**Serving arm for soft-serve kiosks**

**Who and why**
- Kiosk operators want to sell cones without staff at the machine.
- They need a six-axis table-top robot arm with a two-jaw hand. It holds a cone under the nozzle, then offers it to the guest.

**Targets**
- Hold an upright cone 650 mm from the base's axis, gripped 250 mm above the counter.
- Payload 3 kg at the tool face, hand included; every axis 180°/s.
- Base and hand never have to unwind between serves.
- A stop brings the loaded arm to rest under control within 0.5 s.
- If power fails, the arm holds its pose. 150 N sideways at the jaws must still move the stretched arm.
- Arm and hand at most 13 kg, so that two people can mount it.
- Foot within a 170 mm circle, mating plug excepted.
- IP54; no cable outside the arm.
- About 130 W in typical use, at 48 V.

**Use and service**
- A failed joint is exchanged on site as a tested unit.
- The jaws come off for washing.
- A status light near the hand is visible from all round, with two teach buttons beside it.
- The kiosk's paw badge lights up and works as a touch key.

**Must fit**
- Counter: four M6 bolts on a 110 mm circle.
- Separate control box: 48 V and CAN through one M12 power connector.
- Tool face: ISO 9409-1-50-4-M6, with a four-pin M8 port for 24 V and RS485.
- Cone in its paper sleeve: 26.4 mm across at grip height, 0.3 mm wider per mm upward. The sleeve ends 21 mm above grip height. A filled cone weighs about 80 g.

**Volume and cost**
- 1,000 arms a year.
- Parts and assembly at most €4,000 per arm. Processes and suppliers are open.

The designer's answer:

**What the stretched arm asks**

I take 280 mm from shoulder to elbow and 240 mm from elbow to wrist. The hand holds the cone 262.5 mm from the last wrist centre and hangs 102 mm below the forearm's end. With the jaws at 250 mm, the wrist is 212 mm above the shoulder, which stands 140 mm up. The links then reach √(520² − 212²) = 475 mm out, and the hand brings the cone to 737 mm. With the 102 mm sideways step of the wrist, that is 744 mm from the base's axis.

The payload is worst with the wrist slanted outward. If its centre lies 80 mm beyond the tool face, it is 0.727 m from the shoulder: 3 × 9.81 × 0.727 = 21 Nm. The arm's own weight raises this to about 52 Nm, an estimate still to be tested. At the elbow the payload alone asks 3 × 9.81 × 0.447 = 13 Nm, and at the first wrist axis 6 Nm.

**An offset wrist and two joint sizes**

A wrist whose three axes meet in one point is easier to control, but each of its joints needs its own housing and drive. Stepping each axis 102 mm aside lets three identical joints follow one another. The cost aim settles it: six axes use two sizes of joint, Ø90 mm for base, shoulder and elbow, and Ø80 mm for the wrist. Each housing is then needed 3,000 times a year, which pays for die casting in A380 with seats, faces and threads milled.

**Gear, motor and brake**

Planetary gears cost less. But 0.1° of play at 0.8 m moves the jaws 1.4 mm, and an open jaw clears the cone by only 1.3 mm. I use strain wave gears of 100:1, with a crossed roller bearing in the same unit.

- **Arm joints:** the 0.875 Nm motor gives (0.875 − 0.04) × 100 × 0.7 − 0.3 = 58 Nm. Seals and bearings take the 0.04 and 0.3 Nm.
- **Base and elbow:** a size 17 gear bears 51 Nm on average. That falls short of the shoulder's load, so the shoulder gets size 20, good for 64 Nm, in the same case.
- **Wrist joints:** 0.26 Nm gives 15 Nm by the same sum. The size 14 gear limits this to 14 Nm.
- **Speed:** 180°/s is 3,000 rpm at the motor. With its seals, the loaded shoulder needs (52.3 / 70 + 0.04) × 314 = 247 W from a 275 W motor.

Spring-applied brakes hold 0.7 Nm in the arm joints, or 70 Nm behind the gear, and 0.2 Nm in the wrist. With the drag of seals and bearings, the wrist's slips at (0.2 + 0.04) × 100 / 0.7 + 0.3 = 34.6 Nm, or 132 N at the jaws. The base's slips at (0.7 + 0.04) × 100 / 0.7 + 0.3 = 106 Nm, or 106 / 0.78 = 136 N at the jaws with the arm stretched level.

In a stop the drives ramp down first, and the brakes close at rest. With 2.9 kg m² and 52 Nm of load, 78 Nm in the shoulder's gear stops it in 2.9 × 3.14 / 26 = 0.35 s. A relay in the control box opens the supply after 0.5 s.

**A joint that comes off calibrated**

Screws round the outside of each seam would be easy to reach, but they need a flange or band that collects mix. Instead, eight screws sit captive in the output flange, under the gear. A long 2.5 mm key reaches them from the cap end through two 3.4 mm ways, two screws at a time as the joint is turned. Gear, motor, brake, both encoders and drive board stay together. A two-pin gauge in a small hole on each side of the seam sets the zero again.

**Links**

The arm tubes are turned from seamless 6061, Ø90 and Ø80 mm with 2 mm walls. Even 100 Nm stresses the smaller by only 100,000 / (π × 39² × 2) = 10 MPa. Tube stock needs no die at 1,000 a year.

The elbow bend is curved and hollow, which a straight steel core cannot form. It is gravity die cast in A356 round a sand core. The base is cast in the same alloy and flares to Ø128 mm round the counter's bolts.

A tube's far end cannot be screwed from inside once its joint closes it. A turned spigot on the joint enters the tube and takes eight radial screws. A silicone band covers those of the upper arm; the forearm's countersunk heads stay visible.

**One cable through six bores**

Two 48 V wires and a CAN pair run from drive board to drive board through the hollow shafts. Typical use draws 130 / 48 = 2.7 A; the AWG22 supply wires are laid out for 4 A at the base. Base and wrist have slip rings and turn without end. Shoulder and elbow cannot turn fully anyway, because of counter and turret. There the wires simply twist, which saves two slip rings; the controller limits travel to ±180° and ±155°.

**A hand that fits round the cone**

Compressed air would need a hose through every joint. An electric hand runs from the 24 V port. Pivoting jaws would tilt against the cone as they close, so both jaws slide in parallel. A Ø22 mm gear motor turns a pinion between two racks. At 35 N per jaw it needs 2 × 35 × 0.004 = 0.28 Nm and has 0.45 Nm. The mouth opens to 32 mm, against 29.4 mm of cone.

The racks are cut in investment-cast 42CrMo4 sliders on Ø4 mm hardened rods. A blade 3 mm thick and 27 mm wide carries each jaw out through a slit sponge wiper. If 130 N presses on one jaw's tip, the blade's root sees 130 × 63.5 / 33 mm³ = 250 MPa; the steel yields above 400 MPa. The acetal jaws come off with two screws each. An ABS shroud covers the rest, and its two halves come from one mould.

**Lights and sealing**

A translucent silicone ring in the tool head is both status light and gasket. The paw is a red polycarbonate lens welded into the shoulder's cap, with lamps and a touch key behind it. Lip seals close the running seams, EPDM gaskets the caps, and sponge the base cover.

**Building it**

Each joint is assembled, run in and calibrated on the bench. Base, turret and upper arm are built upward. Elbow and wrist are built aside, plugged in and screwed into the open tubes. Tool head and caps close next; the arm is bolted down and the hand fitted last.

**Check against the brief**

- **Reach:** met, 744 mm.
- **Payload 3 kg:** to be tested; 58 Nm available for about 52 Nm. The gears would not last their full life if run stretched with 3 kg all day; their life in the kiosk's real serving cycle must be worked out before release.
- **180°/s:** to be tested under load.
- **No unwinding:** met at base and wrist.
- **Stop in 0.5 s:** 0.35 s calculated, to be tested.
- **Hold without power:** 70 Nm against about 52 Nm, to be tested. If power fails at speed, the brakes alone stop the arm and slip; how far the jaws run on is still to be calculated.
- **150 N at the jaws:** about 132 N turns the wrist and 136 N the stretched arm, to be tested. An arm brake above 0.78 Nm would miss this, so its order needs that upper limit.
- **Mass:** 10.1 kg planned. The parts added up come to about 11.5 kg, also under 13 kg; to be weighed.
- **Foot:** met; the inlet reaches 74 mm from the axis, a 148 mm circle.
- **IP54 and 130 W:** to be tested.
- **No outside cable, joint exchange, washable jaws:** met, for a joint that still turns. A seized one keeps at least six of its eight screws from the key; another way to free it must be designed.
- **Status light, teach buttons, paw key:** met, but for the light's view from all round. Four windows feed the ring, and its glow between them is to be tested; if it is too dim, they must be widened.
- **Counter, control box, tool face, port and cone:** met, with four M6 bolts on 110 mm, one M12 inlet, the ISO 50 mm bolt circle, a four-pin M8 socket and a tapered seat 26.4 mm across.
- **€4,000:** not costed; parts and assembly must be priced before release. Two joint sizes, shared castings, tube stock and one shroud mould serve it.

The offset wrist has a price. In some poses links can touch, and the elbow folds fully only with the wrist in line with the forearm and the tool turned outward. The controller must keep clear of these poses. Both encoder gaps of 0.4 mm depend on a gauge at assembly.

design.py (build123d, millimetres) builds the pieces and their assembly, and ends with product, the parts list, where each made piece names the folder of its shop programs. Its other words: bodies: what moves as one, the first standing still; joins: how the copies of a body hold; joints: a tree, each at 0 in the pose drawn; stops: copies that meet at the end of a range; couples: gears, screws, belts and cables; order: each copy with the way it comes from, and how far; show: about six seconds of the product at work; stands: false if it is held, hung or bolted down; mounted: what a wall, door or bench holds; part_of: the larger machine; carries: the load of its use; yearly: how many are made in a year; spec: the ratings, loads, sizes and flows of such a product; drives: what moves each axis; tools: tool points with their payload; harnesses: wires and cables with their ends, holds and runs, cut to length; tolerances: datums, sizes and fits that matter, by piece. Part 1 of 3:

FILE: design.py
"""Six-axis ice cream serving arm with a two-jaw cone gripper."""
import math
from bisect import bisect
from collections import defaultdict
from dataclasses import dataclass, replace
from functools import cache
from itertools import accumulate

from build123d import *


# ---------------------------------------------------------------- axes and pose
SHOULDER_HEIGHT, UPPER_ARM, FOREARM, TOOL_OFFSET = 140, 280, 240, 100
SWING, LEAN, DROOP, WRIST_TILT, WRIST_TURN, TOOL_ROLL = -50, 5, 19.5, 4.5, -101, 4
# Base and wrist axes turn without end, on slip rings; the controller keeps the links clear of each other and of the counter
SHOULDER_TRAVEL, ELBOW_TRAVEL = 180, 155  # each way from upright and straight: the upper arm meets the counter sooner, the forearm the turret just beyond
SEAM = 0.5  # running gap between a housing and the link that it drives
EDGE = 0.4  # lead-in chamfer
STOCK = 0.5  # left on die castings where they are machined
PITCH = {2: 0.4, 2.5: 0.45, 3: 0.5, 4: 0.7, 5: 0.8, 6: 1}
CLEAR = {2: 2.4, 2.5: 2.9, 3: 3.4, 4: 4.5, 5: 5.5, 6: 6.6}
HEAD = {2: 3.8, 2.5: 4.5, 3: 5.5, 4: 7, 5: 8.5, 6: 10}
KEY = {2: 1.5, 2.5: 2, 3: 2.5, 4: 3, 5: 4, 6: 5}


@dataclass(eq=False)
class Size:
    """One size of joint. Z runs from the seam to the cap, X toward the branch."""
    name: str
    r: float
    length: float
    branch_z: float
    branch_x: float
    cap: float
    gear: int
    gear_length: float
    gear_screws: int
    gear_turn: float
    race_r: float
    race_z: float
    cup_r: float
    output_r: float
    output_m: float
    link_r: float
    link_m: float
    link_grip: float
    recess: float
    stack: float
    rotor_r: float
    brake_r: float
    disc_r: float
    mark_angle: float
    rated: float
    peak: float

    def __post_init__(self):
        self.flange_r = self.r - 3
        self.flange_back = -SEAM - self.recess  # the output flange stands on the floor of the link's pilot recess
        self.spigot = SPIGOT - self.recess  # how far a spigot reaches into its tube
        self.gear_r = self.r - 5
        self.bolt_r = self.r - 8
        self.bolt_angles = [self.gear_turn + (k + 0.5) * 360 / self.gear_screws for k in range(self.gear_screws)]
        self.plate_angles = (90 - self.gear_turn, 270 - self.gear_turn)
        self.plate_screw_r = self.bolt_r - 0.7
        self.lead_angle = self.gear_turn + 180
        self.casing_r = self.r - 12.5
        self.stator_r = self.r - 15
        self.front_pocket_r, self.rear_pocket_r = self.stator_r - 1.5, self.stator_r - 0.5  # room for the coils' ends
        self.cap_screw_r = self.r - 4
        self.pilot_r = self.race_r - 1
        self.dowel_r = self.race_r - 5
        self.gear_z = FLANGE_HUB + self.gear_length  # rear face of the circular spline
        self.ledge_z = self.gear_z + PLATE + CASING_FLANGE
        self.stack_z = self.gear_z + STACK_ROOM
        self.rear_z = self.stack_z + self.stack + STACK_ROOM  # rear face of the motor casing


# ---------------------------------------------------------------- inside a joint
LINK_THREAD, DOWEL, DOWEL_DEPTH, SPIGOT = 7.5, 3, 4, 18.5
TIGHT = 0.02  # a hole that holds an m6 pin is reamed so much under size
DOWEL_SLIP = 3.05  # the hole that goes over a link's dowel: the pilot centres, and the dowel only clocks
FLANGE_RIM, FLANGE_HUB = 5, 6
# A joint goes onto its link, and comes off, closed and calibrated. Its eight flange screws are captive under the reducer, in wells that take their whole length.
# A long 2.5 mm key reaches them from the cap end, two at a time as the joint is turned, by two ways through board, ledge, casing, plate and reducer.
KEY_WAY, KEY_ANGLES = 3.4, (103, 283)
SEAL_Z, SEAL_GROOVE, SEAL_GAP = 2.7, 1.2, 0.3
PLATE, CASING_FLANGE, LEDGE, REAR_WALL, REAR_HUB, CUP_FLOOR, STACK_ROOM = 3, 3.5, 4, 4, 6, 2.5, 8.5
PLATE_SCREW_HEAD, PLATE_SCREW_SUNK, BEARING_HUB_R, PLATE_POCKET_Z = 4.7, 0.2, 15, 1.5
TUBE_R, TUBE_BORE_R, TUBE_FROM, FLANGE_HOLLOW = 6, 5.25, 0, -1.5
BEARING_BORE_R, BEARING_R, BEARING_W = 8.5, 13, 5  # 6803
JOURNAL_R, HUB_SEAT_R, TUBE_JOURNAL_R = BEARING_BORE_R + 0.003, 8.025, TUBE_R - 0.01  # ground: 17 k5, 16 x6 for an aluminium hub that stays tight when hot, and 12 f6
FRONT_BEARING, REAR_BEARING = 2.5, -7  # from the gear and from the casing's rear face
SHAFT_BORE_R, SHAFT_END_R, SHAFT_FLAT, ROTOR_SEAT_R = 6.5, 8, 7.4, 10
WAVE_FROM, WAVE_TO = -11.5, -2.5
# From here on, heights count from the casing's rear face.
BRAKE_PILOT_R, BRAKE_PILOT, BRAKE_FLANGE_R, BRAKE_FLANGE, BRAKE_DISC, BRAKE_TOP, BRAKE_ANGLE = 13.5, 1.2, 26, 2, 1.5, 10.5, 90
HUB_R, HUB_SQUARE, DISC_SQUARE, SHAFT_END = 11.5, 20.95, 21.08, 5.5
TUBE_BEARING_R, TUBE_BEARING_W = 9, 4  # 6701
POST_R, POST_ANGLES, STANDOFF, STANDOFF_STUD, STANDOFF_THREAD = 23, (30, 150, 270), 12, 6, 8.5
BOARD_Z, BOARD_T, BOARD_R, BOARD_HOLE_R, BOARD_NOTCH = BRAKE_FLANGE + STANDOFF, 1.6, 35.5, 6.6, 6
DRIVE_BOARD_T = 2
# Each encoder ring has a master track of 32 and a nonius track of 31 pole pairs. Poles 1.5 wide lose seven eighths of their field with each mm,
# and the board lies between the rings: a reader is 0.4 from its own ring and 3.3 from the other. Neither ring's height comes from a shoulder: each gap is set with a gauge.
RING_BORE_R, RING_R, RING_T, READER_R, READER_T, READER_GAP = 10, 17.25, 1.5, 13.5, 0.9, 0.4
MOTOR_TRACK, OUTPUT_TRACK = BOARD_Z - READER_T - READER_GAP, BOARD_Z + DRIVE_BOARD_T + READER_T + READER_GAP
RING_FLOAT = 0.5  # the motor's ring is bonded so far above its hub's shoulder, while a gauge on the three standoffs holds it
TUBE_END, OUTPUT_HUB_R, OUTPUT_HUB_TOP = 22.4, 13.5, 22.3
CLAMP_R, CLAMP_RING, CLAMP_LENGTH, CLAMP_SLOPE, CLAMP_SLIT = 7.5, 3.7, 4.5, 0.3, 0.5  # a pair of slit cone rings, 12 x 15, of the RfN 8006 series
CLAMP_BITE = 0.1  # each ring is drawn so far into what it presses on
CLAMP_DRAW, THRUST_FLANGE, THRUST_COLLAR, CLAMP_SCREW_R = 0.5, 1.5, 2, 11.2
THRUST_COLLAR_R = (7.75, 9)  # it stiffens the thrust ring, between the cable grommet and the screws' heads
BRACKET_Z, BRACKET_POST, BRACKET_T, BRACKET_BOSS = BOARD_Z + DRIVE_BOARD_T, 11, 2, 3.5
TIE_FINGER_X, TIE_FINGER_R = 28, 2
SLIP_R, SLIP_SCREW_R, SLIP_FLANGE, SLIP_FOOT, SLIP_TOP = 6.25, 9.6, 1.2, 23.4, 42.4
SLIP_SEAT = BRACKET_Z + BRACKET_POST + BRACKET_T + BRACKET_BOSS
SOCKETS = {"J1": (-11.5, -22), "J2": (11.5, -22), "J3": (-13, 22), "J4": (11, 28), "J5": (-1.5, -30.25)}  # bore, branch, motor, brake, lamp
CAP_WALL, CAP_BEVEL, CAP_ANGLES, CAP_SEAT = 2, 1.5, (45, 135, 225, 315), 13
GASKET_SHEET, GASKET = 1, 0.8  # free, and squeezed by 20%

# Torque at a joint is (motor - 0.04 for its seals and bearings) x 100 x 0.7 - 0.3 for the seam seal: 58.1 Nm without end from the arm's motor of 0.875 Nm,
# and 15.1 from the wrist's of 0.26. The gears bear, on average / at repeated peaks / for a moment: size 14: 14 / 36 / 70 Nm, size 17: 51 / 70 / 143, size 20: 64 / 107 / 191.
ARM = Size("Arm", r=45, length=112, branch_z=60, branch_x=52.5, cap=18.5, gear=17, gear_length=35, gear_screws=12, gear_turn=15,
           race_r=28, race_z=21, cup_r=21.5, output_r=14.5, output_m=5, link_r=36, link_m=4, link_grip=3.7, recess=6.5,
           stack=21, rotor_r=17.5, brake_r=24.5, disc_r=18.5, mark_angle=180, rated=51, peak=70)
WRIST = Size("Wrist", r=40, length=97, branch_z=52, branch_x=49.5, cap=17.5, gear=14, gear_length=30, gear_screws=8, gear_turn=0,
             race_r=24, race_z=16, cup_r=17.5, output_r=12, output_m=4, link_r=31.5, link_m=3, link_grip=2.8, recess=4.5,
             stack=13, rotor_r=15, brake_r=19, disc_r=16.5, mark_angle=270, rated=14, peak=28)
SHOULDER_GEAR = replace(ARM, name="Shoulder", gear=20, cup_r=24.5, rated=58, peak=80)  # a larger gear set in the same case and bearing

# ---------------------------------------------------------------- base, links, lamp, tool head
BASE_HEIGHT = SHOULDER_HEIGHT - ARM.branch_z - SEAM
FOOT_R, FOOT_HEIGHT, FLARE_MID, COLLAR_Z = 64, 18, (53, 45), 71
BOLT_R, BOLT_SEAT, BOLT_POCKET_R, BASE_TURN = 55, 21, 7, 77
INLET_ANGLE, INLET_Z, INLET_FACE, INLET_SPOT = 45, 17, 60, 25  # the spot face takes a 17 mm socket
COVER_R, COVER_T, COVER_RECESS, COVER_SCREW_R, COVER_ANGLES = 61.8, 2, 3.2, 56.5, (68, 158, 248, 338)
COVER_FOAM, COVER_GASKET = 1.5, 1  # free, and squeezed by a third
TUBE_WALL, TUBE_FLANGE, SPIGOT_SCREW_Z = 2, 3, 7.5
BAND, BAND_T = 20, 1.2
BAND_STRETCH = 0.4  # the band is drawn free, so much smaller in radius than its seat; stretched on, it lies flush
BAND_R = ARM.r - BAND_STRETCH
ELBOW_RUN, ELBOW_WALL = 60, 3.5
ELBOW_FLANGE = 7  # under each recess
ELBOW_DROP = ARM.branch_x
UPPER_TUBE = UPPER_ARM - 2 * ARM.branch_x
FORE_TUBE = FOREARM - ELBOW_RUN - WRIST.branch_x
MARK, MARK_BACK, MARK_DEPTH = 2.5, 3.5, 1.2  # a hole on each side of every running seam: a two-pin gauge in both sets the axis to its zero
PAW = [((-13, 0), 17), ((21, 0), 7.5), ((12, 20.5), 7.5), ((12, -20.5), 7.5)]
LAMP_POSTS, LAMP_POST, LAMP_R, LENS_T = [(-12, 26), (-12, -26), (26, 14), (26, -14)], 6, 34.5, 1.5
LAMP_SOCKET = (-23, -6)
WELD_R, WELD_RIDGE = 33.3, 0.3  # the lens's energy director rings pads and posts; it is drawn as moulded, and melts into the cap
HEAD_FROM = WRIST.branch_z + SEAM - TOOL_OFFSET  # the head's heights count from the tool face
LIGHT_FROM, LIGHT_TO, HEAD_TO = -34.5, -31, -8
LIGHT_RING = 4.2  # free height: squeezed by 17%, the ring seals the head
HEAD_FLOOR, HEAD_CEILING, HEAD_SPIGOT_R, HEAD_ROOM_R, HEAD_SCREW_R = -36, -12, 38, 31, 34.8
TOOL_BOARD_SCREW_R, TOOL_BOARD_ANGLES = 26, (0, 90, 180, 270)
TOOL_SOCKETS = {"J1": (0, 17), "J2": (17, 0), "J3": (9, -9), "J4": (-7.5, -10)}  # bus, gripper and two buttons
BUTTON_Z, BUTTON_ANGLES, BUTTON_SEAT = -19, (-44, -126), 38.8
ISO_BOSS_R, ISO_CIRCLE_R, ISO_PILOT_R, ISO_RECESS, ISO_PIN = 31.5, 25, 15.75, 6.2, 6  # ISO 9409-1-50-4-M6
HOOP_SEAT, HOOP_CORD, LIP_END, LIP_BORE_R, LIP_R = -9.6, 2.4, -9.4, 36.1, 37.6  # an O-ring on the shroud's lip seals it to the head

# ---------------------------------------------------------------- gripper: Z from the tool face, X up, Y along the stroke
SHROUD = [(-7.5, 39.5, 39.5, 2), (10, 37, 36, 2), (40, 30, 28, 2.1), (62, 27, 22, 2.4), (80, 31, 20, 2.7), (98, 34, 20, 3), (115, 31, 17.5, 3.5),
          (129.5, 26.5, 14, 5)]  # z, half width, half height, fullness
SHROUD_WALL, SHROUD_SCREWS, SHROUD_SEAT = 2.5, (94, 108), 28.5
PAD = [(81, 0), (86, 8), (100, 13), (118, 11), (133, 6), (136, 0)]  # z, x
PAD_SUNK, PAD_PROUD = 0.8, 0.6
PAD_STUDS, STUD_R, STUD_BARB = [(86.5, 0), (104, 8.5), (104, -8.5), (126, 0)], 1.5, 0.45  # z, x; the pads pull off by hand
NOSE_WALLS, WIPER_Z, WIPER_T, WIPER_SLIT = ((116.7, 118), (121, 122.5)), 118, 3, 0.2
SEAM_RUN, SEAM_LIP, SEAM_REBATE, SEAM_TONGUE, SEAM_FOAM = (-6, 121), 1.15, 1.7, 1, 1  # the halves lap, on a strip that is squeezed by 30%
MOUNT_T, FRAME_X, FRAME_NECK, FRAME_FORK, FORK_IN, WINDOW_Y = 8, 11, 19.5, 24, 20.5, 14.5
WINDOW_Z, MOTOR_Z, FORK_Z, FRAME_END, MOTOR_LENGTH = 15, 92, 96, 116.5, 44
FRAME_CORNER, FRAME_SCREWS = 3.2, [(0, 11), (0, -11)]
GRIP_BOARD_Z, GRIP_BOARD_SCREWS = (15, 47), [(17, 19), (-17, 19), (17, 43), (-17, 43)]
GRIP_SOCKETS = {"J1": (33, 0), "J2": (41, 0)}  # supply and motor
ROD_X, ROD_Z, ROD, ROD_GUIDE = 7.7, (102.5, 112.8), 4, 4.07  # the sliders' bores are reamed before they are plated
MODULE, PINION_TEETH, PINION_Z, RACK_GAPS = 0.5, 16, (98, 108), range(-11, 2)
SLIDER_X, SLIDER_Y, SLIDER_Z, TONGUE_Y, TONGUE_X, TONGUE_Z = (3.5, 11), (-19.5, 5.5), (99.3, 116), (2.3, 7.7), 4.4, (123.3, 144.2)
BLADE_X, BLADE_Y, BLADE_BEVEL, CRANK_END = (4.8, 7.8), (SLIDER_Y[0], TONGUE_Y[1]), 4, 129.7  # a blade carries the tongue out through the wiper
BLADE_HEAD = (4.6, 18)  # thickness and width of the bar that spreads the jaw's moment along the blade
JAW_SHUT, JAW_OPEN, JAW_HALF, JAW_LIP = 1, 15, 10, 1  # the mouth opens to 32, and the cone is 29.4 across in it
JAW_SCREWS = {1: (133.5, 140), -1: (133.5, 141.5)}  # left and right differ, so that a jaw fits only its own slider, taper up
JAW = [(130, 1), (179.5, 1), (179.5, 11), (171.5, 19), (146, 19), (132, 13), (130, 13)]  # z, y
CONE_Z, CONE_TIP, CONE_SLOPE, SLEEVE_TOP = 162.5, -88, 0.15, 21

UP = (Align.CENTER, Align.CENTER, Align.MIN)
DOWN = (Align.CENTER, Align.CENTER, Align.MAX)
CUT = Mode.SUBTRACT


# ================================================================ features
def polar(r, angle):
    return r * math.cos(math.radians(angle)), r * math.sin(math.radians(angle))


def around(count, first=None):
    """Evenly spaced angles; they straddle X unless the first is given."""
    return [(180 / count if first is None else first) + k * 360 / count for k in range(count)]


def spots(r, angles, z=0):
    return [(*polar(r, a), z) for a in angles]


def radial(r, angle, z):
    """A plane on a cylinder, looking outward."""
    return Plane((*polar(r, angle), z), x_dir=(0, 0, 1), z_dir=(*polar(1, angle), 0))


def chamfered(profile):
    """Corners (r, z) of a turned profile; a third number chamfers that corner."""
    corners = []
    for before, here, after in zip(profile[-1:] + profile[:-1], profile, profile[1:] + profile[:1]):
        for other in (before, after) if len(here) > 2 else ():
            share = here[2] / math.dist(here[:2], other[:2])
            corners.append((here[0] + (other[0] - here[0]) * share, here[1] + (other[1] - here[1]) * share))
        if len(here) == 2:
            corners.append(here)
    return corners


def half_section(profile):
    with BuildSketch(Plane.XZ) as sketch:
        corners = chamfered(profile)
        clockwise = sum(a[0] * b[1] - a[1] * b[0] for a, b in zip(corners, corners[1:] + corners[:1])) < 0
        Polygon(*(corners[::-1] if clockwise else corners), align=None)
    return sketch.sketch


def turned(profile, mode=Mode.ADD):
    revolve(half_section(profile), Axis.Z, mode=mode)


def ring(inner, outer, z0, z1, mode=Mode.ADD):
    turned([(inner, z0), (outer, z0), (outer, z1), (inner, z1)], mode)


def drilled(places, d, depth):
    with Locations(*places):
        Cylinder(d / 2, depth, align=DOWN, mode=CUT)


def tapped(places, d, depth):
    """Blind threads, with the tap drill's run-out under them."""
    drilled(places, d, depth)
    drilled(places, d - PITCH[d], depth + 1.5 * PITCH[d] + 0.1)


def countersunk(places, d):
    with Locations(*places):
        Cone(0, d / 2, d / 2, align=DOWN, mode=CUT)


def drafted(r, height, angle=1.0, align=UP, mode=Mode.ADD):
    """A boss or core pin that narrows away from its root of radius r."""
    tip = r - height * math.tan(math.radians(angle))
    Cone(*((r, tip) if align == UP else (tip, r)), height, align=align, mode=mode)


def link_face(s, face, thread=LINK_THREAD):
    """The face that every link shows to its neighbour: H7 recess, eight threads and a dowel"""
    at = face.location
    with Locations(at):
        Cylinder(s.flange_r, s.recess, align=DOWN, mode=CUT)
        Cone(s.flange_r, s.flange_r + EDGE, EDGE, align=DOWN, mode=CUT)
    tapped([at * Pos(p) for p in spots(s.link_r, around(8), -s.recess)], s.link_m, thread)
    drilled([at * Pos(s.link_r, 0, -s.recess)], DOWEL - TIGHT, DOWEL_DEPTH + 0.8)


def key_ways(s, z=0):
    return spots(s.link_r, KEY_ANGLES, z)


def body_of(profile):
    with BuildPart() as part:
        turned(profile)
    return part.part


def washer(inner, outer, z0, z1):
    with BuildPart() as part:
        ring(inner, outer, z0, z1)
    return part.part


# ================================================================ base
def base_skin(stock=0.0):
    with BuildPart() as part:
        with BuildSketch(Plane.XZ):
            with BuildLine():
                knee, collar = (FOOT_R + stock, FOOT_HEIGHT), (ARM.r + stock, COLLAR_Z)
                ThreePointArc(knee, (FLARE_MID[0] + stock, FLARE_MID[1]), collar)
                Polyline(collar, (ARM.r + 0.7 * stock, BASE_HEIGHT + stock), (0, BASE_HEIGHT + stock), (0, -stock), (FOOT_R + 1.7 * stock, -stock), knee)
            make_face()
        revolve(axis=Axis.Z)
    return part.part


def base_room():
    """The cast hollow, with a rib under each bolt, a pad behind the inlet and four bosses for the cover"""
    with BuildPart() as part:
        turned([(0, -2), (59.5, -2), (58.5, 17), (48.5, 44), (42.5, 63), (39.5, 66), (30.5, 66), (29.7, BASE_HEIGHT + 2), (0, BASE_HEIGHT + 2)])
        with Locations(*spots(BOLT_R, around(4, 0), -3)):
            Cone(8.5, 11.5, 72, align=UP, mode=CUT)
        with Locations(*spots(INLET_FACE + 24, [INLET_ANGLE], -3)):
            Cone(29, 30.5, 40, align=UP, mode=CUT)
        with Locations(*spots(COVER_SCREW_R + 1.5, COVER_ANGLES, -3)):
            Cone(4.5, 6, 43, align=UP, mode=CUT)
    return part.part


def cover_outline(play=0.0):
    """It leaves the base its own metal to stand on, round each bolt and along the rim"""
    with BuildSketch() as sketch:
        Circle(COVER_R - play)
        with PolarLocations(BOLT_R + 5, 4):
            SlotCenterToCenter(10, 11.5 + 2 * play, mode=CUT)
        fillet([v for v in sketch.vertices() if math.hypot(v.X, v.Y) > COVER_R - 1], 5.5 - play)
    return sketch.sketch


def make_base():
    with BuildPart() as part:
        add(base_skin())
        add(base_room(), mode=CUT)
        with BuildSketch(Plane.XY.offset(BOLT_SEAT)):
            with PolarLocations(BOLT_R + 10, 4):
                SlotCenterToCenter(20, 2 * BOLT_POCKET_R)
        extrude(amount=BASE_HEIGHT, mode=CUT)
        drilled(spots(BOLT_R, around(4, 0), BOLT_SEAT), CLEAR[6], BOLT_SEAT)
        link_face(ARM, Plane.XY.offset(BASE_HEIGHT))
        drilled([radial(INLET_FACE + 6, INLET_ANGLE, INLET_Z)], INLET_SPOT, 6)
        drilled([radial(INLET_FACE, INLET_ANGLE, INLET_Z)], 16, 12)  # M16 x 1.5 for the M12 panel plug
        extrude(cover_outline(), COVER_RECESS, mode=CUT)
        tapped([Plane(p, z_dir=(0, 0, -1)) for p in spots(COVER_SCREW_R, COVER_ANGLES, COVER_RECESS)], 2.5, 6)
        drilled([radial(ARM.r + 1, 0, BASE_HEIGHT - MARK_BACK)], MARK, 1 + MARK_DEPTH)
    return part.part


def make_base_cover():
    with BuildPart() as part:  # its outer face is up
        extrude(cover_outline(0.3), COVER_T)
        mouths = spots(COVER_SCREW_R, [-a for a in COVER_ANGLES], COVER_T)
        drilled(mouths, CLEAR[2.5], COVER_T)
        countersunk(mouths, PLATE_SCREW_HEAD + 2 * PLATE_SCREW_SUNK)
    return part.part


def make_base_gasket():
    with BuildPart() as part:
        extrude(cover_outline(0.3), COVER_FOAM)
        drilled([(0, 0, COVER_FOAM)], 86, COVER_FOAM)
        drilled(spots(COVER_SCREW_R, COVER_ANGLES, COVER_FOAM), 3, COVER_FOAM)
    return part.part


# ================================================================ joint housing, die-cast
@cache
def housing_skin(s):
    with BuildPart() as part:
        with Locations((0, 0, -STOCK)):
            Cylinder(s.r, s.length + 2 * STOCK, align=UP, rotation=(0, 0, 180))
        with Locations(radial(0, 0, s.branch_z)):
            Cylinder(s.r - 0.4, s.branch_x + STOCK, align=UP)
        fillet([e for e in part.edges() if e.geom_type not in (GeomType.LINE, GeomType.CIRCLE)], 5)
    return part.part


@cache
def gear_room(s):
    """The hollow from the seam to the ledge, as cast"""
    pilot = s.gear_r - STOCK
    return body_of([(0, -STOCK), (s.r - 3.1, -STOCK), (s.r - 3.75, s.gear_z - 4), (pilot + 0.2, s.gear_z - 3), (pilot - 0.2, s.ledge_z - STOCK), (0, s.ledge_z - STOCK)])


@cache
def motor_room(s):
    """The hollow from the ledge to the cap, with four cap bosses and a way for the motor leads"""
    floor, top = s.ledge_z + LEDGE, s.length + STOCK
    with BuildPart() as part:
        turned([(0, s.ledge_z - STOCK), (s.casing_r + 0.5, s.ledge_z - STOCK), (s.casing_r + 0.9, floor), (s.r - 3.5, floor, 0.8), (s.r - 2.4, top), (0, top)])
        with Locations(*spots(s.casing_r, [s.lead_angle], floor)):
            drafted(4.4, LEDGE + STOCK, 5, DOWN)
        for angle in CAP_ANGLES:
            with BuildSketch(Plane.XY.offset(floor).rotated((0, 0, angle))):
                with Locations((s.cap_screw_r + 3, 0)):
                    SlotCenterToCenter(6, 8)
            with BuildSketch(Plane.XY.offset(top).rotated((0, 0, angle))):
                with Locations((s.cap_screw_r + 3, 0)):
                    SlotCenterToCenter(6, 5.4)
            loft(ruled=True, mode=CUT)
    return part.part


@cache
def branch_room(s):
    """The pocket in the branch, between eight screw bosses and a dowel boss"""
    with BuildPart() as part:
        for x, draft in ((s.r / 2 + 1, 0.9), (s.branch_x + STOCK, 0)):
            with BuildSketch(radial(x, 0, s.branch_z)):
                Circle(s.flange_r - STOCK - draft)
                for angle, width in [(a, s.link_m + 4) for a in around(8)] + [(0, DOWEL + 3)]:
                    with PolarLocations(s.link_r + 5, 1, angle):
                        SlotCenterToCenter(10, width + 2 * draft, mode=CUT)
        loft(ruled=True)
        Cylinder(s.r - 0.8, s.length, align=UP, rotation=(0, 0, 180), mode=CUT)
    return part.part


def housing_casting(s):
    with BuildPart() as part:
        add(housing_skin(s))
        for room in (gear_room(s), motor_room(s), branch_room(s)):
            add(room, mode=CUT)
    return part.part


WINDOW, WINDOW_UP = 24, 7  # cable window from the branch into the barrel


def housing(s):
    with BuildPart() as part:
        add(housing_casting(s))
        ring(0, s.r + 1, -1, 0, CUT)
        ring(0, s.r + 1, s.length, s.length + 1, CUT)
        drilled([radial(s.branch_x + 1, 0, s.branch_z)], 2 * s.r + 2, 1)
        seat = s.flange_r + SEAL_GAP  # the seam seal runs here
        turned([(0, 0), (seat + EDGE, 0), (seat, EDGE), (seat, FLANGE_HUB), (s.gear_r, FLANGE_HUB), (s.gear_r, s.ledge_z), (0, s.ledge_z)], CUT)
        drilled(spots(s.bolt_r, s.bolt_angles, s.ledge_z + LEDGE), CLEAR[3], LEDGE)
        drilled(key_ways(s, s.ledge_z + LEDGE), KEY_WAY, LEDGE)
        tapped(spots(s.cap_screw_r, CAP_ANGLES, s.length), 2.5, 7.5)
        link_face(s, radial(s.branch_x, 0, s.branch_z))
        drilled([radial(s.branch_x, 0, s.branch_z + WINDOW_UP)], WINDOW, s.branch_x - s.r + 7)
        drilled([Plane((s.branch_x - MARK_BACK, 0, 0), z_dir=(0, 0, -1))], MARK, s.branch_z - s.r + 0.4 + MARK_DEPTH)
        drilled([radial(s.r + 1, s.mark_angle, FLANGE_HUB + MARK_BACK)], MARK, 1 + MARK_DEPTH)
    return part.part


def make_arm_housing():
    return housing(ARM)


def make_wrist_housing():
    return housing(WRIST)


# ================================================================ caps, moulded; Z from the rim
def cap_skin(s):
    with BuildPart() as part:
        turned([(0, 0), (s.r, 0), (s.r - 0.3, s.cap - CAP_BEVEL), (s.r - 8, s.cap), (0, s.cap)])
        fillet([e for e in part.edges().filter_by(GeomType.CIRCLE) if abs(e.radius - s.r + 0.3) < 0.01], 1)
        with Locations(*spots(s.cap_screw_r, CAP_ANGLES, s.cap)):
            drafted(2.55, s.cap - CAP_SEAT, 1, DOWN, CUT)
    return part.part


def cap_room(s):
    with BuildPart() as part:
        turned([(0, 0), (s.r - CAP_WALL, 0), (s.r - CAP_WALL - 0.3, s.cap - CAP_BEVEL - CAP_WALL + 0.3, 0.6), (s.r - 8, s.cap - CAP_WALL), (0, s.cap - CAP_WALL)])
        for angle in CAP_ANGLES:
            for z, width in ((0, 6.6), (s.cap, 7.3)):
                with BuildSketch(Plane.XY.offset(z).rotated((0, 0, angle))):
                    with Locations((s.cap_screw_r + 3, 0)):
                        SlotCenterToCenter(6, width)
            loft(ruled=True, mode=CUT)
    return part.part


def cap(s):
    with BuildPart() as part:
        add(cap_skin(s))
        add(cap_room(s), mode=CUT)
        with Locations(*spots(s.cap_screw_r, CAP_ANGLES)):
            drafted(1.65, CAP_SEAT, 1, UP, CUT)
    return part.part


def make_arm_cap():
    return cap(ARM)


def make_wrist_cap():
    return cap(WRIST)


LAMP_Z = ARM.cap - CAP_WALL - LAMP_POST  # the lamp board's upper face


def make_lamp_cap():
    with BuildPart() as part:
        add(cap(ARM))
        for centre, r in PAW:
            drilled([(*centre, ARM.cap)], 2 * r + 0.2, CAP_WALL)
        with Locations(*[(*p, ARM.cap - CAP_WALL) for p in LAMP_POSTS]):
            drafted(2.35, LAMP_POST, 1, DOWN)
        with Locations(*[(*p, LAMP_Z) for p in LAMP_POSTS]):
            drafted(0.9, LAMP_POST, 0.5, UP, CUT)
    return part.part


def make_paw_lens():
    with BuildPart() as part:
        drafted(LAMP_R, LENS_T, 2)
        for centre, r in PAW:
            with Locations((*centre, LENS_T)):
                drafted(r, CAP_WALL, 1)
            with Locations(centre):
                drafted(r - LENS_T, CAP_WALL, 3, UP, CUT)
        drilled([(*p, LENS_T) for p in LAMP_POSTS], 4.9, LENS_T)
        turned([(WELD_R - WELD_RIDGE, LENS_T), (WELD_R + WELD_RIDGE, LENS_T), (WELD_R, LENS_T + WELD_RIDGE)])
    return part.part


def cap_gasket(s):
    with BuildPart() as part:
        with BuildSketch():
            Circle(s.r - 0.1)
            Circle(s.r - 2.8, mode=CUT)
            with PolarLocations(s.cap_screw_r, 4, CAP_ANGLES[0]):
                Circle(3.3)
                Circle(1.4, mode=CUT)
        extrude(amount=GASKET_SHEET)
    return part.part


def make_arm_cap_gasket():
    return cap_gasket(ARM)


def make_wrist_cap_gasket():
    return cap_gasket(WRIST)


# ================================================================ output side of a joint
def flange_profile(s):
    r, groove, land = s.flange_r - 0.02, s.flange_r - SEAL_GROOVE, s.link_r - 5
    return [(TUBE_BORE_R, FLANGE_HOLLOW, 0.8), (land, FLANGE_HOLLOW), (land, s.flange_back, EDGE), (r, s.flange_back, EDGE),
            (r, SEAL_Z - 1), (groove, SEAL_Z - 1), (groove, SEAL_Z + 1), (r, SEAL_Z + 1), (r, FLANGE_RIM, EDGE),
            (s.pilot_r, FLANGE_RIM), (s.pilot_r, FLANGE_HUB), (7.98, FLANGE_HUB), (7.98, FLANGE_HUB + 3, EDGE), (TUBE_R + 0.005, FLANGE_HUB + 3, EDGE),
            (TUBE_R + 0.005, TUBE_FROM), (TUBE_BORE_R, TUBE_FROM)]


def link_screw_seat(s):
    return s.flange_back + s.link_grip


def output_flange(s):
    thick = FLANGE_HUB - s.flange_back
    with BuildPart() as part:
        turned(flange_profile(s))
        drilled(spots(s.link_r, around(8), FLANGE_RIM), CLEAR[s.link_m], thick)
        drilled(spots(s.link_r, around(8), FLANGE_RIM), HEAD[s.link_m] + 0.5, FLANGE_RIM - link_screw_seat(s))
        drilled(spots(s.output_r, around(6), FLANGE_HUB), s.output_m, thick)
        drilled([(s.link_r, 0, FLANGE_HUB)], DOWEL_SLIP, thick)
        drilled([(s.dowel_r, 0, FLANGE_HUB)], DOWEL - TIGHT, thick)
    return part.part


def make_arm_output_flange():
    return output_flange(ARM)


def make_wrist_output_flange():
    return output_flange(WRIST)


def wire_tube_profile(s, r=TUBE_JOURNAL_R):
    end = s.rear_z + TUBE_END
    return [(TUBE_BORE_R, TUBE_FROM), (r, TUBE_FROM, r - TUBE_R + 0.3), (r, end, r - TUBE_R + 0.3), (TUBE_BORE_R, end)]


def wire_tube(s):
    """Ground all along: its rear end runs in a lip seal and a ball bearing in the motor's hub."""
    with BuildPart() as part:
        turned(wire_tube_profile(s))
    return part.part


def make_arm_wire_tube():
    return wire_tube(ARM)


def make_wrist_wire_tube():
    return wire_tube(WRIST)


# ================================================================ strain wave reducer with crossed roller bearing, bought
def race(s, r):
    """The raceway, with the rollers' square section."""
    middle = (FLANGE_HUB + s.race_z) / 2
    return [(r, middle - 2.8), (r + 2.8, middle), (r, middle + 2.8)]


def make_inner_race(s):
    with BuildPart() as part:
        r = s.race_r - 0.03
        turned([(8, FLANGE_HUB, EDGE), (r, FLANGE_HUB), *race(s, r), (r, s.race_z), (8, s.race_z)])
        drilled(spots(s.output_r, around(6), s.race_z), CLEAR[s.output_m], s.race_z)
        drilled([(s.dowel_r, 0, FLANGE_HUB + 4.5)], DOWEL + 0.02, 4.5)
    return part.part


def make_outer_race(s):
    r = s.gear_r - 0.02
    with BuildPart() as part:
        turned([(s.race_r, FLANGE_HUB + 0.5), (r, FLANGE_HUB + 0.5, EDGE), (r, s.race_z + 0.5), (s.race_r, s.race_z + 0.5), *race(s, s.race_r)[::-1]])
        drilled(key_ways(s, s.gear_z), KEY_WAY, s.gear_length)
    return part.part


def make_flexspline(s):
    floor, teeth, rim = s.race_z + CUP_FLOOR, s.gear_z - 9, s.gear_z - 2
    with BuildPart() as part:
        turned([(7, s.race_z), (s.cup_r + 0.4, s.race_z, 1), (s.cup_r + 0.4, teeth), (s.cup_r + 0.9, teeth), (s.cup_r + 0.9, rim), (s.cup_r, rim), (s.cup_r, floor), (7, floor)])
        drilled(spots(s.output_r, around(6), floor), CLEAR[s.output_m], CUP_FLOOR)
    return part.part


def make_circular_spline(s):
    r, teeth = s.gear_r - 0.02, s.gear_z - 9
    with BuildPart() as part:
        turned([(s.link_r - 3, s.race_z + 0.5), (r, s.race_z + 0.5), (r, s.gear_z, EDGE), (s.pilot_r, s.gear_z, 0.3), (s.pilot_r, s.gear_z - 2),
                (s.cup_r + 0.95, s.gear_z - 2), (s.cup_r + 0.95, teeth), (s.link_r - 3, teeth)])
        drilled(spots(s.bolt_r, s.bolt_angles, s.gear_z), 3, 9)
        drilled(key_ways(s, s.gear_z), KEY_WAY, s.gear_length)
    return part.part


def make_wave_generator(s):
    with BuildPart() as part:
        with BuildSketch(Plane.XY.offset(s.gear_z + WAVE_TO)):
            Ellipse(s.cup_r - 0.05, s.cup_r - 0.55)
        extrude(amount=-6)
        ring(0, 11, s.gear_z + WAVE_FROM, s.gear_z + WAVE_TO)
        ring(s.cup_r - 4.5, s.cup_r - 1.5, s.gear_z + WAVE_TO - 1, s.gear_z + WAVE_TO, CUT)  # the flexible bearing's ball track
        with BuildSketch():
            Circle(SHAFT_END_R)
            with Locations((SHAFT_FLAT + 1.02, 0)):
                Rectangle(2, 12, mode=CUT)
        extrude(amount=s.gear_z, mode=CUT)
    return part.part


# ================================================================ motor
def plate_profile(s):
    """Z counts from the circular spline's rear face."""
    r, spigot, hub = s.gear_r - 0.1, s.stator_r - 0.02, FRONT_BEARING + BEARING_W
    return [(11.5, -1.4, 0.3), (s.pilot_r - 0.02, -1.4, 0.3), (s.pilot_r - 0.02, 0), (r, 0, 0.3), (r, PLATE, 0.3), (spigot, PLATE), (spigot, PLATE + 1.5, 0.3),
            (BEARING_HUB_R, PLATE + 1.5), (BEARING_HUB_R, hub, 0.3), (BEARING_R + 0.01, hub, 0.3), (BEARING_R + 0.01, FRONT_BEARING), (11.5, FRONT_BEARING)]


def front_plate(s):
    with BuildPart() as part:
        turned(plate_profile(s))
        ring(BEARING_HUB_R, s.front_pocket_r, PLATE_POCKET_Z, PLATE + 2, CUT)
        drilled(key_ways(s, PLATE), KEY_WAY, PLATE)
        drilled(spots(s.bolt_r, s.bolt_angles, PLATE), CLEAR[3], PLATE)
        drilled(spots(s.plate_screw_r, s.plate_angles, PLATE), 2.5, PLATE)
    return part.part


def make_arm_front_plate():
    return front_plate(ARM)


def make_wrist_front_plate():
    return front_plate(WRIST)


def casing_profile(s):
    front, r, stop, wall, hub = s.gear_z + PLATE, s.gear_r - 0.02, s.stack_z + s.stack, s.rear_z - REAR_HUB, s.rear_z + REAR_BEARING
    seat, pilot, top = hub + BEARING_W + 0.5, BRAKE_PILOT_R - 0.02, s.rear_z + BRAKE_PILOT
    return [(s.stator_r, front, EDGE), (r, front, 0.3), (r, s.ledge_z, EDGE), (s.casing_r, s.ledge_z), (s.casing_r, s.rear_z, EDGE),
            (pilot, s.rear_z), (pilot, top, 0.3), (11.8, top, 0.3), (11.8, seat),
            (BEARING_R + 0.02, seat), (BEARING_R + 0.02, wall, 0.3), (s.rear_pocket_r, wall), (s.rear_pocket_r, stop), (s.stator_r, stop)]


def lead_hole_z(s):
    return s.stack_z + s.stack + 1.8


def motor_casing(s):
    with BuildPart() as part:
        turned(casing_profile(s))
        ring(BEARING_HUB_R, s.rear_pocket_r, s.rear_z - REAR_HUB, s.rear_z - REAR_WALL, CUT)
        drilled(key_ways(s, s.ledge_z), KEY_WAY, CASING_FLANGE)
        drilled(spots(s.bolt_r, s.bolt_angles, s.ledge_z), CLEAR[3], CASING_FLANGE)
        drilled(spots(s.plate_screw_r, s.plate_angles, s.ledge_z), CLEAR[2.5], CASING_FLANGE)
        countersunk(spots(s.plate_screw_r, s.plate_angles, s.ledge_z), PLATE_SCREW_HEAD + 2 * PLATE_SCREW_SUNK)
        drilled(spots(POST_R, POST_ANGLES, s.rear_z), 2.5, REAR_WALL)
        drilled([radial(s.casing_r + 1, s.lead_angle, lead_hole_z(s))], 5, 5)
    return part.part


def make_arm_motor_casing():
    return motor_casing(ARM)


def make_wrist_motor_casing():
    return motor_casing(WRIST)


def shaft_profile(s, grinding=0.0):
    journal, hub = JOURNAL_R + grinding, HUB_SEAT_R + grinding
    g, k, end, seat = s.gear_z, s.rear_z, SHAFT_END_R - 0.02, ROTOR_SEAT_R - 0.02
    front, rear, stop = g + FRONT_BEARING + BEARING_W, k + REAR_BEARING, s.stack_z + s.stack
    return [(SHAFT_BORE_R, g + WAVE_FROM), (end, g + WAVE_FROM, 0.3), (end, g + WAVE_TO), (journal, g + WAVE_TO, 0.3), (journal, front), (seat, front, 0.3),
            (seat, stop), (10.9, stop), (10.9, rear - 0.5), (9.7, rear - 0.5), (9.7, rear), (journal, rear), (journal, rear + BEARING_W - 0.6),
            (hub, rear + BEARING_W - 0.1), (hub, k + SHAFT_END, 0.3), (SHAFT_BORE_R, k + SHAFT_END)]


def motor_shaft(s):
    with BuildPart() as part:
        turned(shaft_profile(s))
        with Locations((SHAFT_FLAT + 1, 0, s.gear_z + WAVE_TO)):
            Box(2, 12, 12, align=DOWN, mode=CUT)
    return part.part


def make_arm_motor_shaft():
    return motor_shaft(ARM)


def make_wrist_motor_shaft():
    return motor_shaft(WRIST)


def make_stator(s):
    bore, coil = s.rotor_r + 0.5, s.stator_r - s.rotor_r - 3
    with BuildPart() as part:
        ring(bore, s.stator_r - 0.02, s.stack_z, s.stack_z + s.stack)
        with Locations((0, 0, s.stack_z + s.stack / 2)):
            with PolarLocations(bore + 0.8 + coil / 2, 12):
                Box(coil, 0.45 * bore, s.stack + 7)  # twelve tooth coils
            with PolarLocations(bore, 12, 15):
                Box(3, 1.5, s.stack, mode=CUT)
    return part.part


def make_rotor(s):
    with BuildPart() as part:
        ring(ROTOR_SEAT_R, s.rotor_r, s.stack_z, s.stack_z + s.stack)
        with Locations((0, 0, s.stack_z)):
            with PolarLocations(s.rotor_r, 14):
                Box(3.5, 1.2, s.stack, align=UP, mode=CUT)  # gaps between fourteen magnets
    return part.part


def make_bearing_inner():
    return body_of([(BEARING_BORE_R, 0, 0.3), (9.95, 0), (9.95, BEARING_W), (BEARING_BORE_R, BEARING_W, 0.3)])


def make_bearing_outer():
    return body_of([(10, 0), (BEARING_R, 0, 0.3), (BEARING_R, BEARING_W, 0.3), (10, BEARING_W)])


def make_lead_grommet():
    return body_of([(1.9, -2.3), (2.65, -2.3), (2.65, 0), (3.2, 0), (3.2, 0.8, 0.3), (1.9, 0.8, 0.3)])


def make_preload_spring():
    return washer(10.8, 12.8, 0, 0.8)


def make_shaft_seal():
    return body_of([(BEARING_BORE_R, 0.3), (9.3, 0.3), (9.9, 2), (10.6, 2), (10.6, 0), (11.6, 0), (11.6, 3, 0.3), (9.3, 3), (BEARING_BORE_R, 1)])


# ================================================================ spring-applied brake, bought; Z from the casing's rear face
# Arm: 0.7 Nm is 70 Nm at the joint, 1.35 times the shoulder's load. Wrist: 0.2 Nm is 20 Nm, against a peak of 28 and a load of 7.
# They close at rest, and slip only if the mains fails at speed. Without power about 110 N at the jaws turns a wrist, and 130 N the stretched arm,
# through the brake and without harm to gear or jaws.
def make_brake(s):
    slot = BRAKE_FLANGE + BRAKE_DISC + 0.1
    with BuildPart() as part:
        turned([(BRAKE_PILOT_R, 0, 0.3), (BRAKE_FLANGE_R, 0), (BRAKE_FLANGE_R, BRAKE_FLANGE), (s.brake_r, BRAKE_FLANGE), (s.brake_r, BRAKE_TOP, 0.5), (HUB_R + 0.5, BRAKE_TOP),
                (HUB_R + 0.5, slot), (s.disc_r + 0.4, slot), (s.disc_r + 0.4, BRAKE_FLANGE), (BRAKE_PILOT_R, BRAKE_FLANGE)])
        drilled(spots(POST_R, POST_ANGLES, BRAKE_TOP), 7, BRAKE_TOP - BRAKE_FLANGE)
        drilled(spots(POST_R, POST_ANGLES, BRAKE_FLANGE), 2.7, BRAKE_FLANGE)
    return part.part


def make_brake_disc(s):
    """Floats on the hub's square; drawn released, as when the arm runs."""
    with BuildPart() as part:
        with BuildSketch(Plane.XY.offset(BRAKE_FLANGE + 0.05)):
            Circle(s.disc_r)
            RectangleRounded(DISC_SQUARE, DISC_SQUARE, 5, mode=CUT)
        extrude(amount=BRAKE_DISC)
    return part.part


# ================================================================ encoders, drive board, slip ring
HUB_FOOT, HUB_SHOULDER, TUBE_BEARING_Z = REAR_BEARING + BEARING_W, MOTOR_TRACK - RING_T - RING_FLOAT, MOTOR_TRACK - TUBE_BEARING_W
MOTOR_HUB = [(SHAFT_END_R, HUB_FOOT, 0.3), (9.7, HUB_FOOT, 0.3), (9.7, 0), (HUB_R, 0, 0.3), (HUB_R, HUB_SHOULDER, 0.3), (RING_BORE_R - 0.02, HUB_SHOULDER),
             (RING_BORE_R - 0.02, MOTOR_TRACK, 0.3), (TUBE_BEARING_R + 0.01, MOTOR_TRACK, 0.3), (TUBE_BEARING_R + 0.01, TUBE_BEARING_Z), (SHAFT_END_R, TUBE_BEARING_Z, 0.2)]
THRUST_Z = OUTPUT_HUB_TOP + CLAMP_DRAW
CLAMP_Z, THRUST_SEAT, THRUST_BORE_R = THRUST_Z - CLAMP_LENGTH, THRUST_Z + THRUST_FLANGE, SLIP_R + 0.5
OUTPUT_HUB = [(TUBE_R, OUTPUT_TRACK, 0.3), (RING_BORE_R - 0.02, OUTPUT_TRACK, 0.3), (RING_BORE_R - 0.02, OUTPUT_TRACK + RING_T), (OUTPUT_HUB_R, OUTPUT_TRACK + RING_T),
              (OUTPUT_HUB_R, OUTPUT_HUB_TOP, 0.3), (CLAMP_R, OUTPUT_HUB_TOP, 0.2), (CLAMP_R, CLAMP_Z), (TUBE_R, CLAMP_Z)]
THRUST_RING = [(THRUST_BORE_R, THRUST_Z), (OUTPUT_HUB_R, THRUST_Z), (OUTPUT_HUB_R, THRUST_SEAT, 0.3), (THRUST_COLLAR_R[1], THRUST_SEAT),
               (THRUST_COLLAR_R[1], THRUST_SEAT + THRUST_COLLAR, 0.3), (THRUST_COLLAR_R[0], THRUST_SEAT + THRUST_COLLAR, 0.3), (THRUST_COLLAR_R[0], THRUST_SEAT), (THRUST_BORE_R, THRUST_SEAT)]


def make_encoder_hub():
    """Pressed on the motor shaft, against the rear bearing. Its square drives the brake disc; inside it holds the wire tube's seal and bearing."""
    with BuildPart() as part:
        turned(MOTOR_HUB)
        with PolarLocations(HUB_SQUARE / 2 + 1, 4):
            Box(2, 12, MOTOR_TRACK, align=UP, mode=CUT)
    return part.part


def make_output_hub():
    """It slides down the wire tube until its ring lies on a gauge foil on the reader. The cone rings lock it there, and the foil is pulled out."""
    with BuildPart() as part:
        turned(OUTPUT_HUB)
        drilled(spots(CLAMP_SCREW_R, around(3), OUTPUT_HUB_TOP), 2, OUTPUT_HUB_TOP - OUTPUT_TRACK)
    return part.part


def make_thrust_ring():
    """Three screws, driven from the cap end with 0.1 Nm, push the outer cone ring over the inner. That grips the wire tube all round with 10 MPa, and holds 1 Nm."""
    with BuildPart() as part:
        turned(THRUST_RING)
        drilled(spots(CLAMP_SCREW_R, around(3), THRUST_SEAT), CLEAR[2], THRUST_FLANGE)
    return part.part


def make_cone_ring(r, foot):
    """The inner or the outer one, by the radius of its straight face. Z from the floor of the output hub."""
    cone = [((TUBE_R + CLAMP_R) / 2 + CLAMP_SLOPE * (CLAMP_LENGTH / 2 - z), z) for z in (foot + CLAMP_RING, foot)]
    with BuildPart() as part:
        turned([(r, foot), (r, foot + CLAMP_RING), *cone])
        block((0, CLAMP_R + 1), (-CLAMP_SLIT / 2, CLAMP_SLIT / 2), (0, CLAMP_LENGTH), CUT)
    return part.part


def make_encoder_ring():
    """Z from its tracks to its steel back."""
    return washer(RING_BORE_R, RING_R, 0, RING_T)

def make_tube_seal():
    return body_of([(TUBE_JOURNAL_R, 0.3), (6.6, 0.3), (6.9, 2), (7.3, 2), (7.3, 0), (SHAFT_END_R + 0.1, 0, 0.3), (SHAFT_END_R + 0.1, 3), (6.5, 3), (TUBE_JOURNAL_R, 1)])


def make_tube_bearing_inner():
    return body_of([(TUBE_R, 0, 0.2), (7.45, 0), (7.45, TUBE_BEARING_W), (TUBE_R, TUBE_BEARING_W, 0.2)])


def make_tube_bearing_outer():
    return body_of([(7.5, 0), (TUBE_BEARING_R, 0, 0.2), (TUBE_BEARING_R, TUBE_BEARING_W, 0.2), (7.5, TUBE_BEARING_W)])


def drive_board_outline():
    with BuildSketch() as sketch:
        Circle(BOARD_R)
        with PolarLocations(WRIST.cap_screw_r + 2, 4, CAP_ANGLES[0]):
            SlotCenterToCenter(4, 8, mode=CUT)
        with PolarLocations(BOARD_R, 2):  # ways for the branch cable and the motor leads
            SlotOverall(2 * BOARD_NOTCH, 9, mode=CUT)
        with PolarLocations(BOARD_R, 1, BRAKE_ANGLE):  # and for the brake's leads
            SlotOverall(2 * BOARD_NOTCH, 5, mode=CUT)
        with PolarLocations(BOARD_R, 2, KEY_ANGLES[0]):  # and for the key of the flange screws
            SlotOverall(2 * BOARD_NOTCH, KEY_WAY + 0.2, mode=CUT)
        Circle(BOARD_HOLE_R, mode=CUT)
    return sketch.sketch


def board(outline, screws, d, thick=BOARD_T):
    with BuildPart() as part:
        extrude(outline, thick)
        drilled([(x, y, thick) for x, y, *_ in screws], d, thick)
    return part.part


def make_drive_board():
    return board(drive_board_outline(), spots(POST_R, POST_ANGLES), 2.7, DRIVE_BOARD_T)


def make_standoff():
    with BuildPart() as part:
        with BuildSketch():
            RegularPolygon(2, 6, major_radius=False)
        extrude(amount=STANDOFF)
        Cylinder(1.25, STANDOFF_STUD, align=DOWN)
        drilled([(0, 0, STANDOFF)], 2.5, STANDOFF_THREAD)
    return part.part


def make_slip_ring_bracket():
    """Z from the underside of its deck."""
    with BuildPart() as part:
        with BuildSketch() as deck:
            Circle(12.5)
            with PolarLocations(POST_R - 7, 3, POST_ANGLES[0]):
                SlotCenterToCenter(14, 6.4)
            SlotCenterPoint((TIE_FINGER_X - 10, 0), (TIE_FINGER_X, 0), 2 * TIE_FINGER_R + 0.2)
            fillet([v for v in deck.vertices() if abs(math.hypot(v.X, v.Y) - 12.5) < 0.01 and abs(v.Y) > 0.01], 0.5)
            Circle(SLIP_R + 0.2, mode=CUT)
        extrude(amount=BRACKET_T)
        with Locations(*spots(POST_R, POST_ANGLES)):
            drafted(3, BRACKET_POST, 1, DOWN)
        with Locations((TIE_FINGER_X, 0)):  # the bus is tied to this finger
            drafted(TIE_FINGER_R, BRACKET_POST - 1, 1, DOWN)
        with Locations(*spots(POST_R, POST_ANGLES, -BRACKET_POST)):
            drafted(1.6, BRACKET_POST + BRACKET_T, 1, UP, CUT)
        with Locations(*spots(SLIP_SCREW_R, POST_ANGLES, BRACKET_T)):
            drafted(2.4, BRACKET_BOSS)
        with Locations(*spots(SLIP_SCREW_R, POST_ANGLES)):
            drafted(0.9, BRACKET_T + BRACKET_BOSS, 0.5, UP, CUT)
    return part.part


def make_slip_ring_stator():
    with BuildPart() as part:
        ring(0, SLIP_R, SLIP_FOOT, SLIP_TOP)
        ring(0, 12, SLIP_SEAT, SLIP_SEAT + SLIP_FLANGE)
        ring(0, 3.55, SLIP_FOOT, SLIP_TOP - 2, CUT)
        drilled(spots(SLIP_SCREW_R, POST_ANGLES, SLIP_TOP), 2.4, 10)
    return part.part


SLIP_STUB, SLIP_STUB_R = TUBE_END - 5, 2.5
TOUCH_GAP = LAMP_POST + CAP_WALL - LENS_T


def make_slip_ring_rotor():
    return body_of([(0, SLIP_STUB), (SLIP_STUB_R, SLIP_STUB, EDGE), (SLIP_STUB_R, SLIP_FOOT - 0.3), (3.5, SLIP_FOOT - 0.3), (3.5, SLIP_TOP - 2.2), (0, SLIP_TOP - 2.2)])


def make_coupling_sleeve():
    """Squeezed between the rotor's stub and the wire tube: it turns the rotor, forgives run-out and pulls off."""
    return washer(SLIP_STUB_R - 0.25, TUBE_BORE_R + 0.1, SLIP_STUB, TUBE_END)


def make_cable_grommet():
    waist, lip = SLIP_R + 0.35, SLIP_R + 0.9
    return body_of([(1.1, -1.2), (lip, -1.2, 0.5), (lip, 0), (waist, 0), (waist, BRACKET_T), (lip, BRACKET_T), (lip, BRACKET_T + 1.2, 0.5), (1.1, BRACKET_T + 1.2)])


def make_cable_bush():
    """In the wire tube's mouth: it keeps the twisting bus on the axis, and off the metal."""
    return body_of([(2.5, TUBE_FROM, 1.5), (TUBE_BORE_R + 0.02, TUBE_FROM), (TUBE_BORE_R + 0.02, TUBE_FROM + 5, 0.3), (2.5, TUBE_FROM + 5, 2)])


def make_touch_spring():
    return body_of([(1.6, 0), (2, 0), (6, TOUCH_GAP + 0.3), (5.6, TOUCH_GAP + 0.3)])


def lamp_board_outline():
    with BuildSketch() as sketch:
        Circle(LAMP_R)
    return sketch.sketch


def make_lamp_board():
    return board(lamp_board_outline(), LAMP_POSTS, 2.4)


# ================================================================ upper arm, elbow, forearm; Z from the link face
def relief_end(s, length, band):
    """The thin wall ends short of the spigot, and of the band's seat."""
    return length - (BAND + 4 if band else s.spigot + 2)


def tube_profile(s, length, band=False):
    pilot, room, socket, end = s.flange_r - 0.02, s.r - TUBE_WALL, s.gear_r, relief_end(s, length, band)
    top = [(s.r, length - BAND, EDGE), (s.r - BAND_T, length - BAND), (s.r - BAND_T, length)] if band else [(s.r, length, EDGE)]
    return [(s.link_r - 4, -s.recess, EDGE), (pilot, -s.recess, EDGE), (pilot, 0.1), (s.r, 0.1, EDGE), *top, (socket, length, EDGE), (socket, end),
            (room, end), (room, TUBE_FLANGE), (s.link_r - 4, TUBE_FLANGE, EDGE)]


def sink(m):
    return 2.24 * m


def tube_screw_r(s, band):
    """Where the countersunk heads lie: just under the tube's face."""
    return s.r - BAND_T * band - 0.3


def arm_tube(s, length, band):
    with BuildPart() as part:
        turned(tube_profile(s, length, band))
        drilled(spots(s.link_r, around(8), TUBE_FLANGE), CLEAR[s.link_m], TUBE_FLANGE + s.recess)
        drilled([(s.link_r, 0, TUBE_FLANGE)], DOWEL_SLIP, TUBE_FLANGE + s.recess)
        mouths = [radial(tube_screw_r(s, band) + 0.5, a, length - SPIGOT_SCREW_Z) for a in around(8, 0)]
        drilled(mouths, CLEAR[s.link_m], 8)
        countersunk(mouths, sink(s.link_m) + 1)
    return part.part


def make_upper_arm_tube():
    return arm_tube(ARM, UPPER_TUBE, True)


def make_forearm_tube():
    return arm_tube(WRIST, FORE_TUBE, False)


def spigot_profile(s):
    pilot, r = s.flange_r - 0.02, s.gear_r - 0.02
    return [(s.link_r - 4, -s.recess, EDGE), (pilot, -s.recess, EDGE), (pilot, 0), (r, 0), (r, s.spigot, EDGE), (s.link_r - 4, s.spigot, EDGE)]


def spigot(s):
    with BuildPart() as part:
        turned(spigot_profile(s))
        drilled(spots(s.link_r, around(8), s.spigot), CLEAR[s.link_m], SPIGOT)
        drilled([(s.link_r, 0, DOWEL_DEPTH + 0.8 - s.recess)], DOWEL_SLIP, DOWEL_DEPTH + 0.8)
        drilled([radial(s.gear_r, a, SPIGOT_SCREW_Z) for a in around(8, 0)], s.link_m, 10)
    return part.part


def make_upper_arm_spigot():
    return spigot(ARM)


def make_forearm_spigot():
    return spigot(WRIST)


TIE_MOUNT, TIE_MOUNT_T, TIE_BACK = 12.5, 3.5, 95  # from the tube's mouth


def make_tie_mount():
    """On the forearm tube's wall; Y outward from the tube's axis"""
    wall, half = WRIST.r - TUBE_WALL, TIE_MOUNT / 2
    with BuildPart() as part:
        block((-half, half), (wall - TIE_MOUNT_T, wall), (-half, half))
        Cylinder(wall, TIE_MOUNT, mode=Mode.INTERSECT)
        block((-half, half), (wall - TIE_MOUNT_T + 1, wall - 1.2), (-1.6, 1.6), CUT)
    return part.part


def make_cover_band():
    return washer(BAND_R - BAND_T, BAND_R, 0, BAND)


ELBOW_END = Plane((ELBOW_RUN, 0, -ELBOW_DROP), x_dir=(0, 0, -1), z_dir=(1, 0, 0))
ELBOW_SEAM = Plane.XY.rotated((0, 0, 180))
ELBOW_FACES = ((ELBOW_SEAM, ARM), (ELBOW_END, WRIST))


@cache
def elbow_bend(wall=0.0):
    """Circles that fan out about the inner corner, from the joint's size to the forearm's."""
    with BuildPart() as part:
        for angle in range(0, 91, 10):
            c, s = polar(1, angle)
            reach = ELBOW_RUN + (ELBOW_DROP - ELBOW_RUN) * s * s
            with BuildSketch(Plane((ELBOW_RUN - reach * c, 0, -reach * s), x_dir=(c, 0, s), z_dir=(s, 0, -c))):
                Circle(ARM.r + (WRIST.r - ARM.r) * s * s - wall)
        loft()
    return part.part


@cache
def elbow_room():
    """The cored hollow, with a flange at each end"""
    with BuildPart() as part:
        add(elbow_bend(ELBOW_WALL))
        for face, s in ELBOW_FACES:
            split(bisect_by=face.offset(-s.recess - ELBOW_FLANGE), keep=Keep.BOTTOM)
        for face, s in ELBOW_FACES:
            with Locations(face.offset(20)):
                Cylinder(s.link_r - 5, 20 + s.recess + ELBOW_FLANGE + 1, align=DOWN)
    return part.part


def make_elbow():
    with BuildPart() as part:
        add(elbow_bend())
        add(elbow_room(), mode=CUT)
        link_face(ARM, ELBOW_SEAM)
        link_face(WRIST, ELBOW_END)
        drilled([radial(ARM.r + 3, 0, -MARK_BACK)], MARK, 3 + MARK_DEPTH)
    return part.part


# ================================================================ tool head; Z from the tool face
HEAD_BASE = [(22.5, HEAD_FROM + WRIST.recess, EDGE), (WRIST.flange_r, HEAD_FROM + WRIST.recess), (WRIST.flange_r, HEAD_FROM, EDGE), (WRIST.r, HEAD_FROM, EDGE), (WRIST.r, LIGHT_FROM),
             (HEAD_SPIGOT_R, LIGHT_FROM, 0.3), (HEAD_SPIGOT_R, HEAD_FLOOR), (22.5, HEAD_FLOOR, EDGE)]
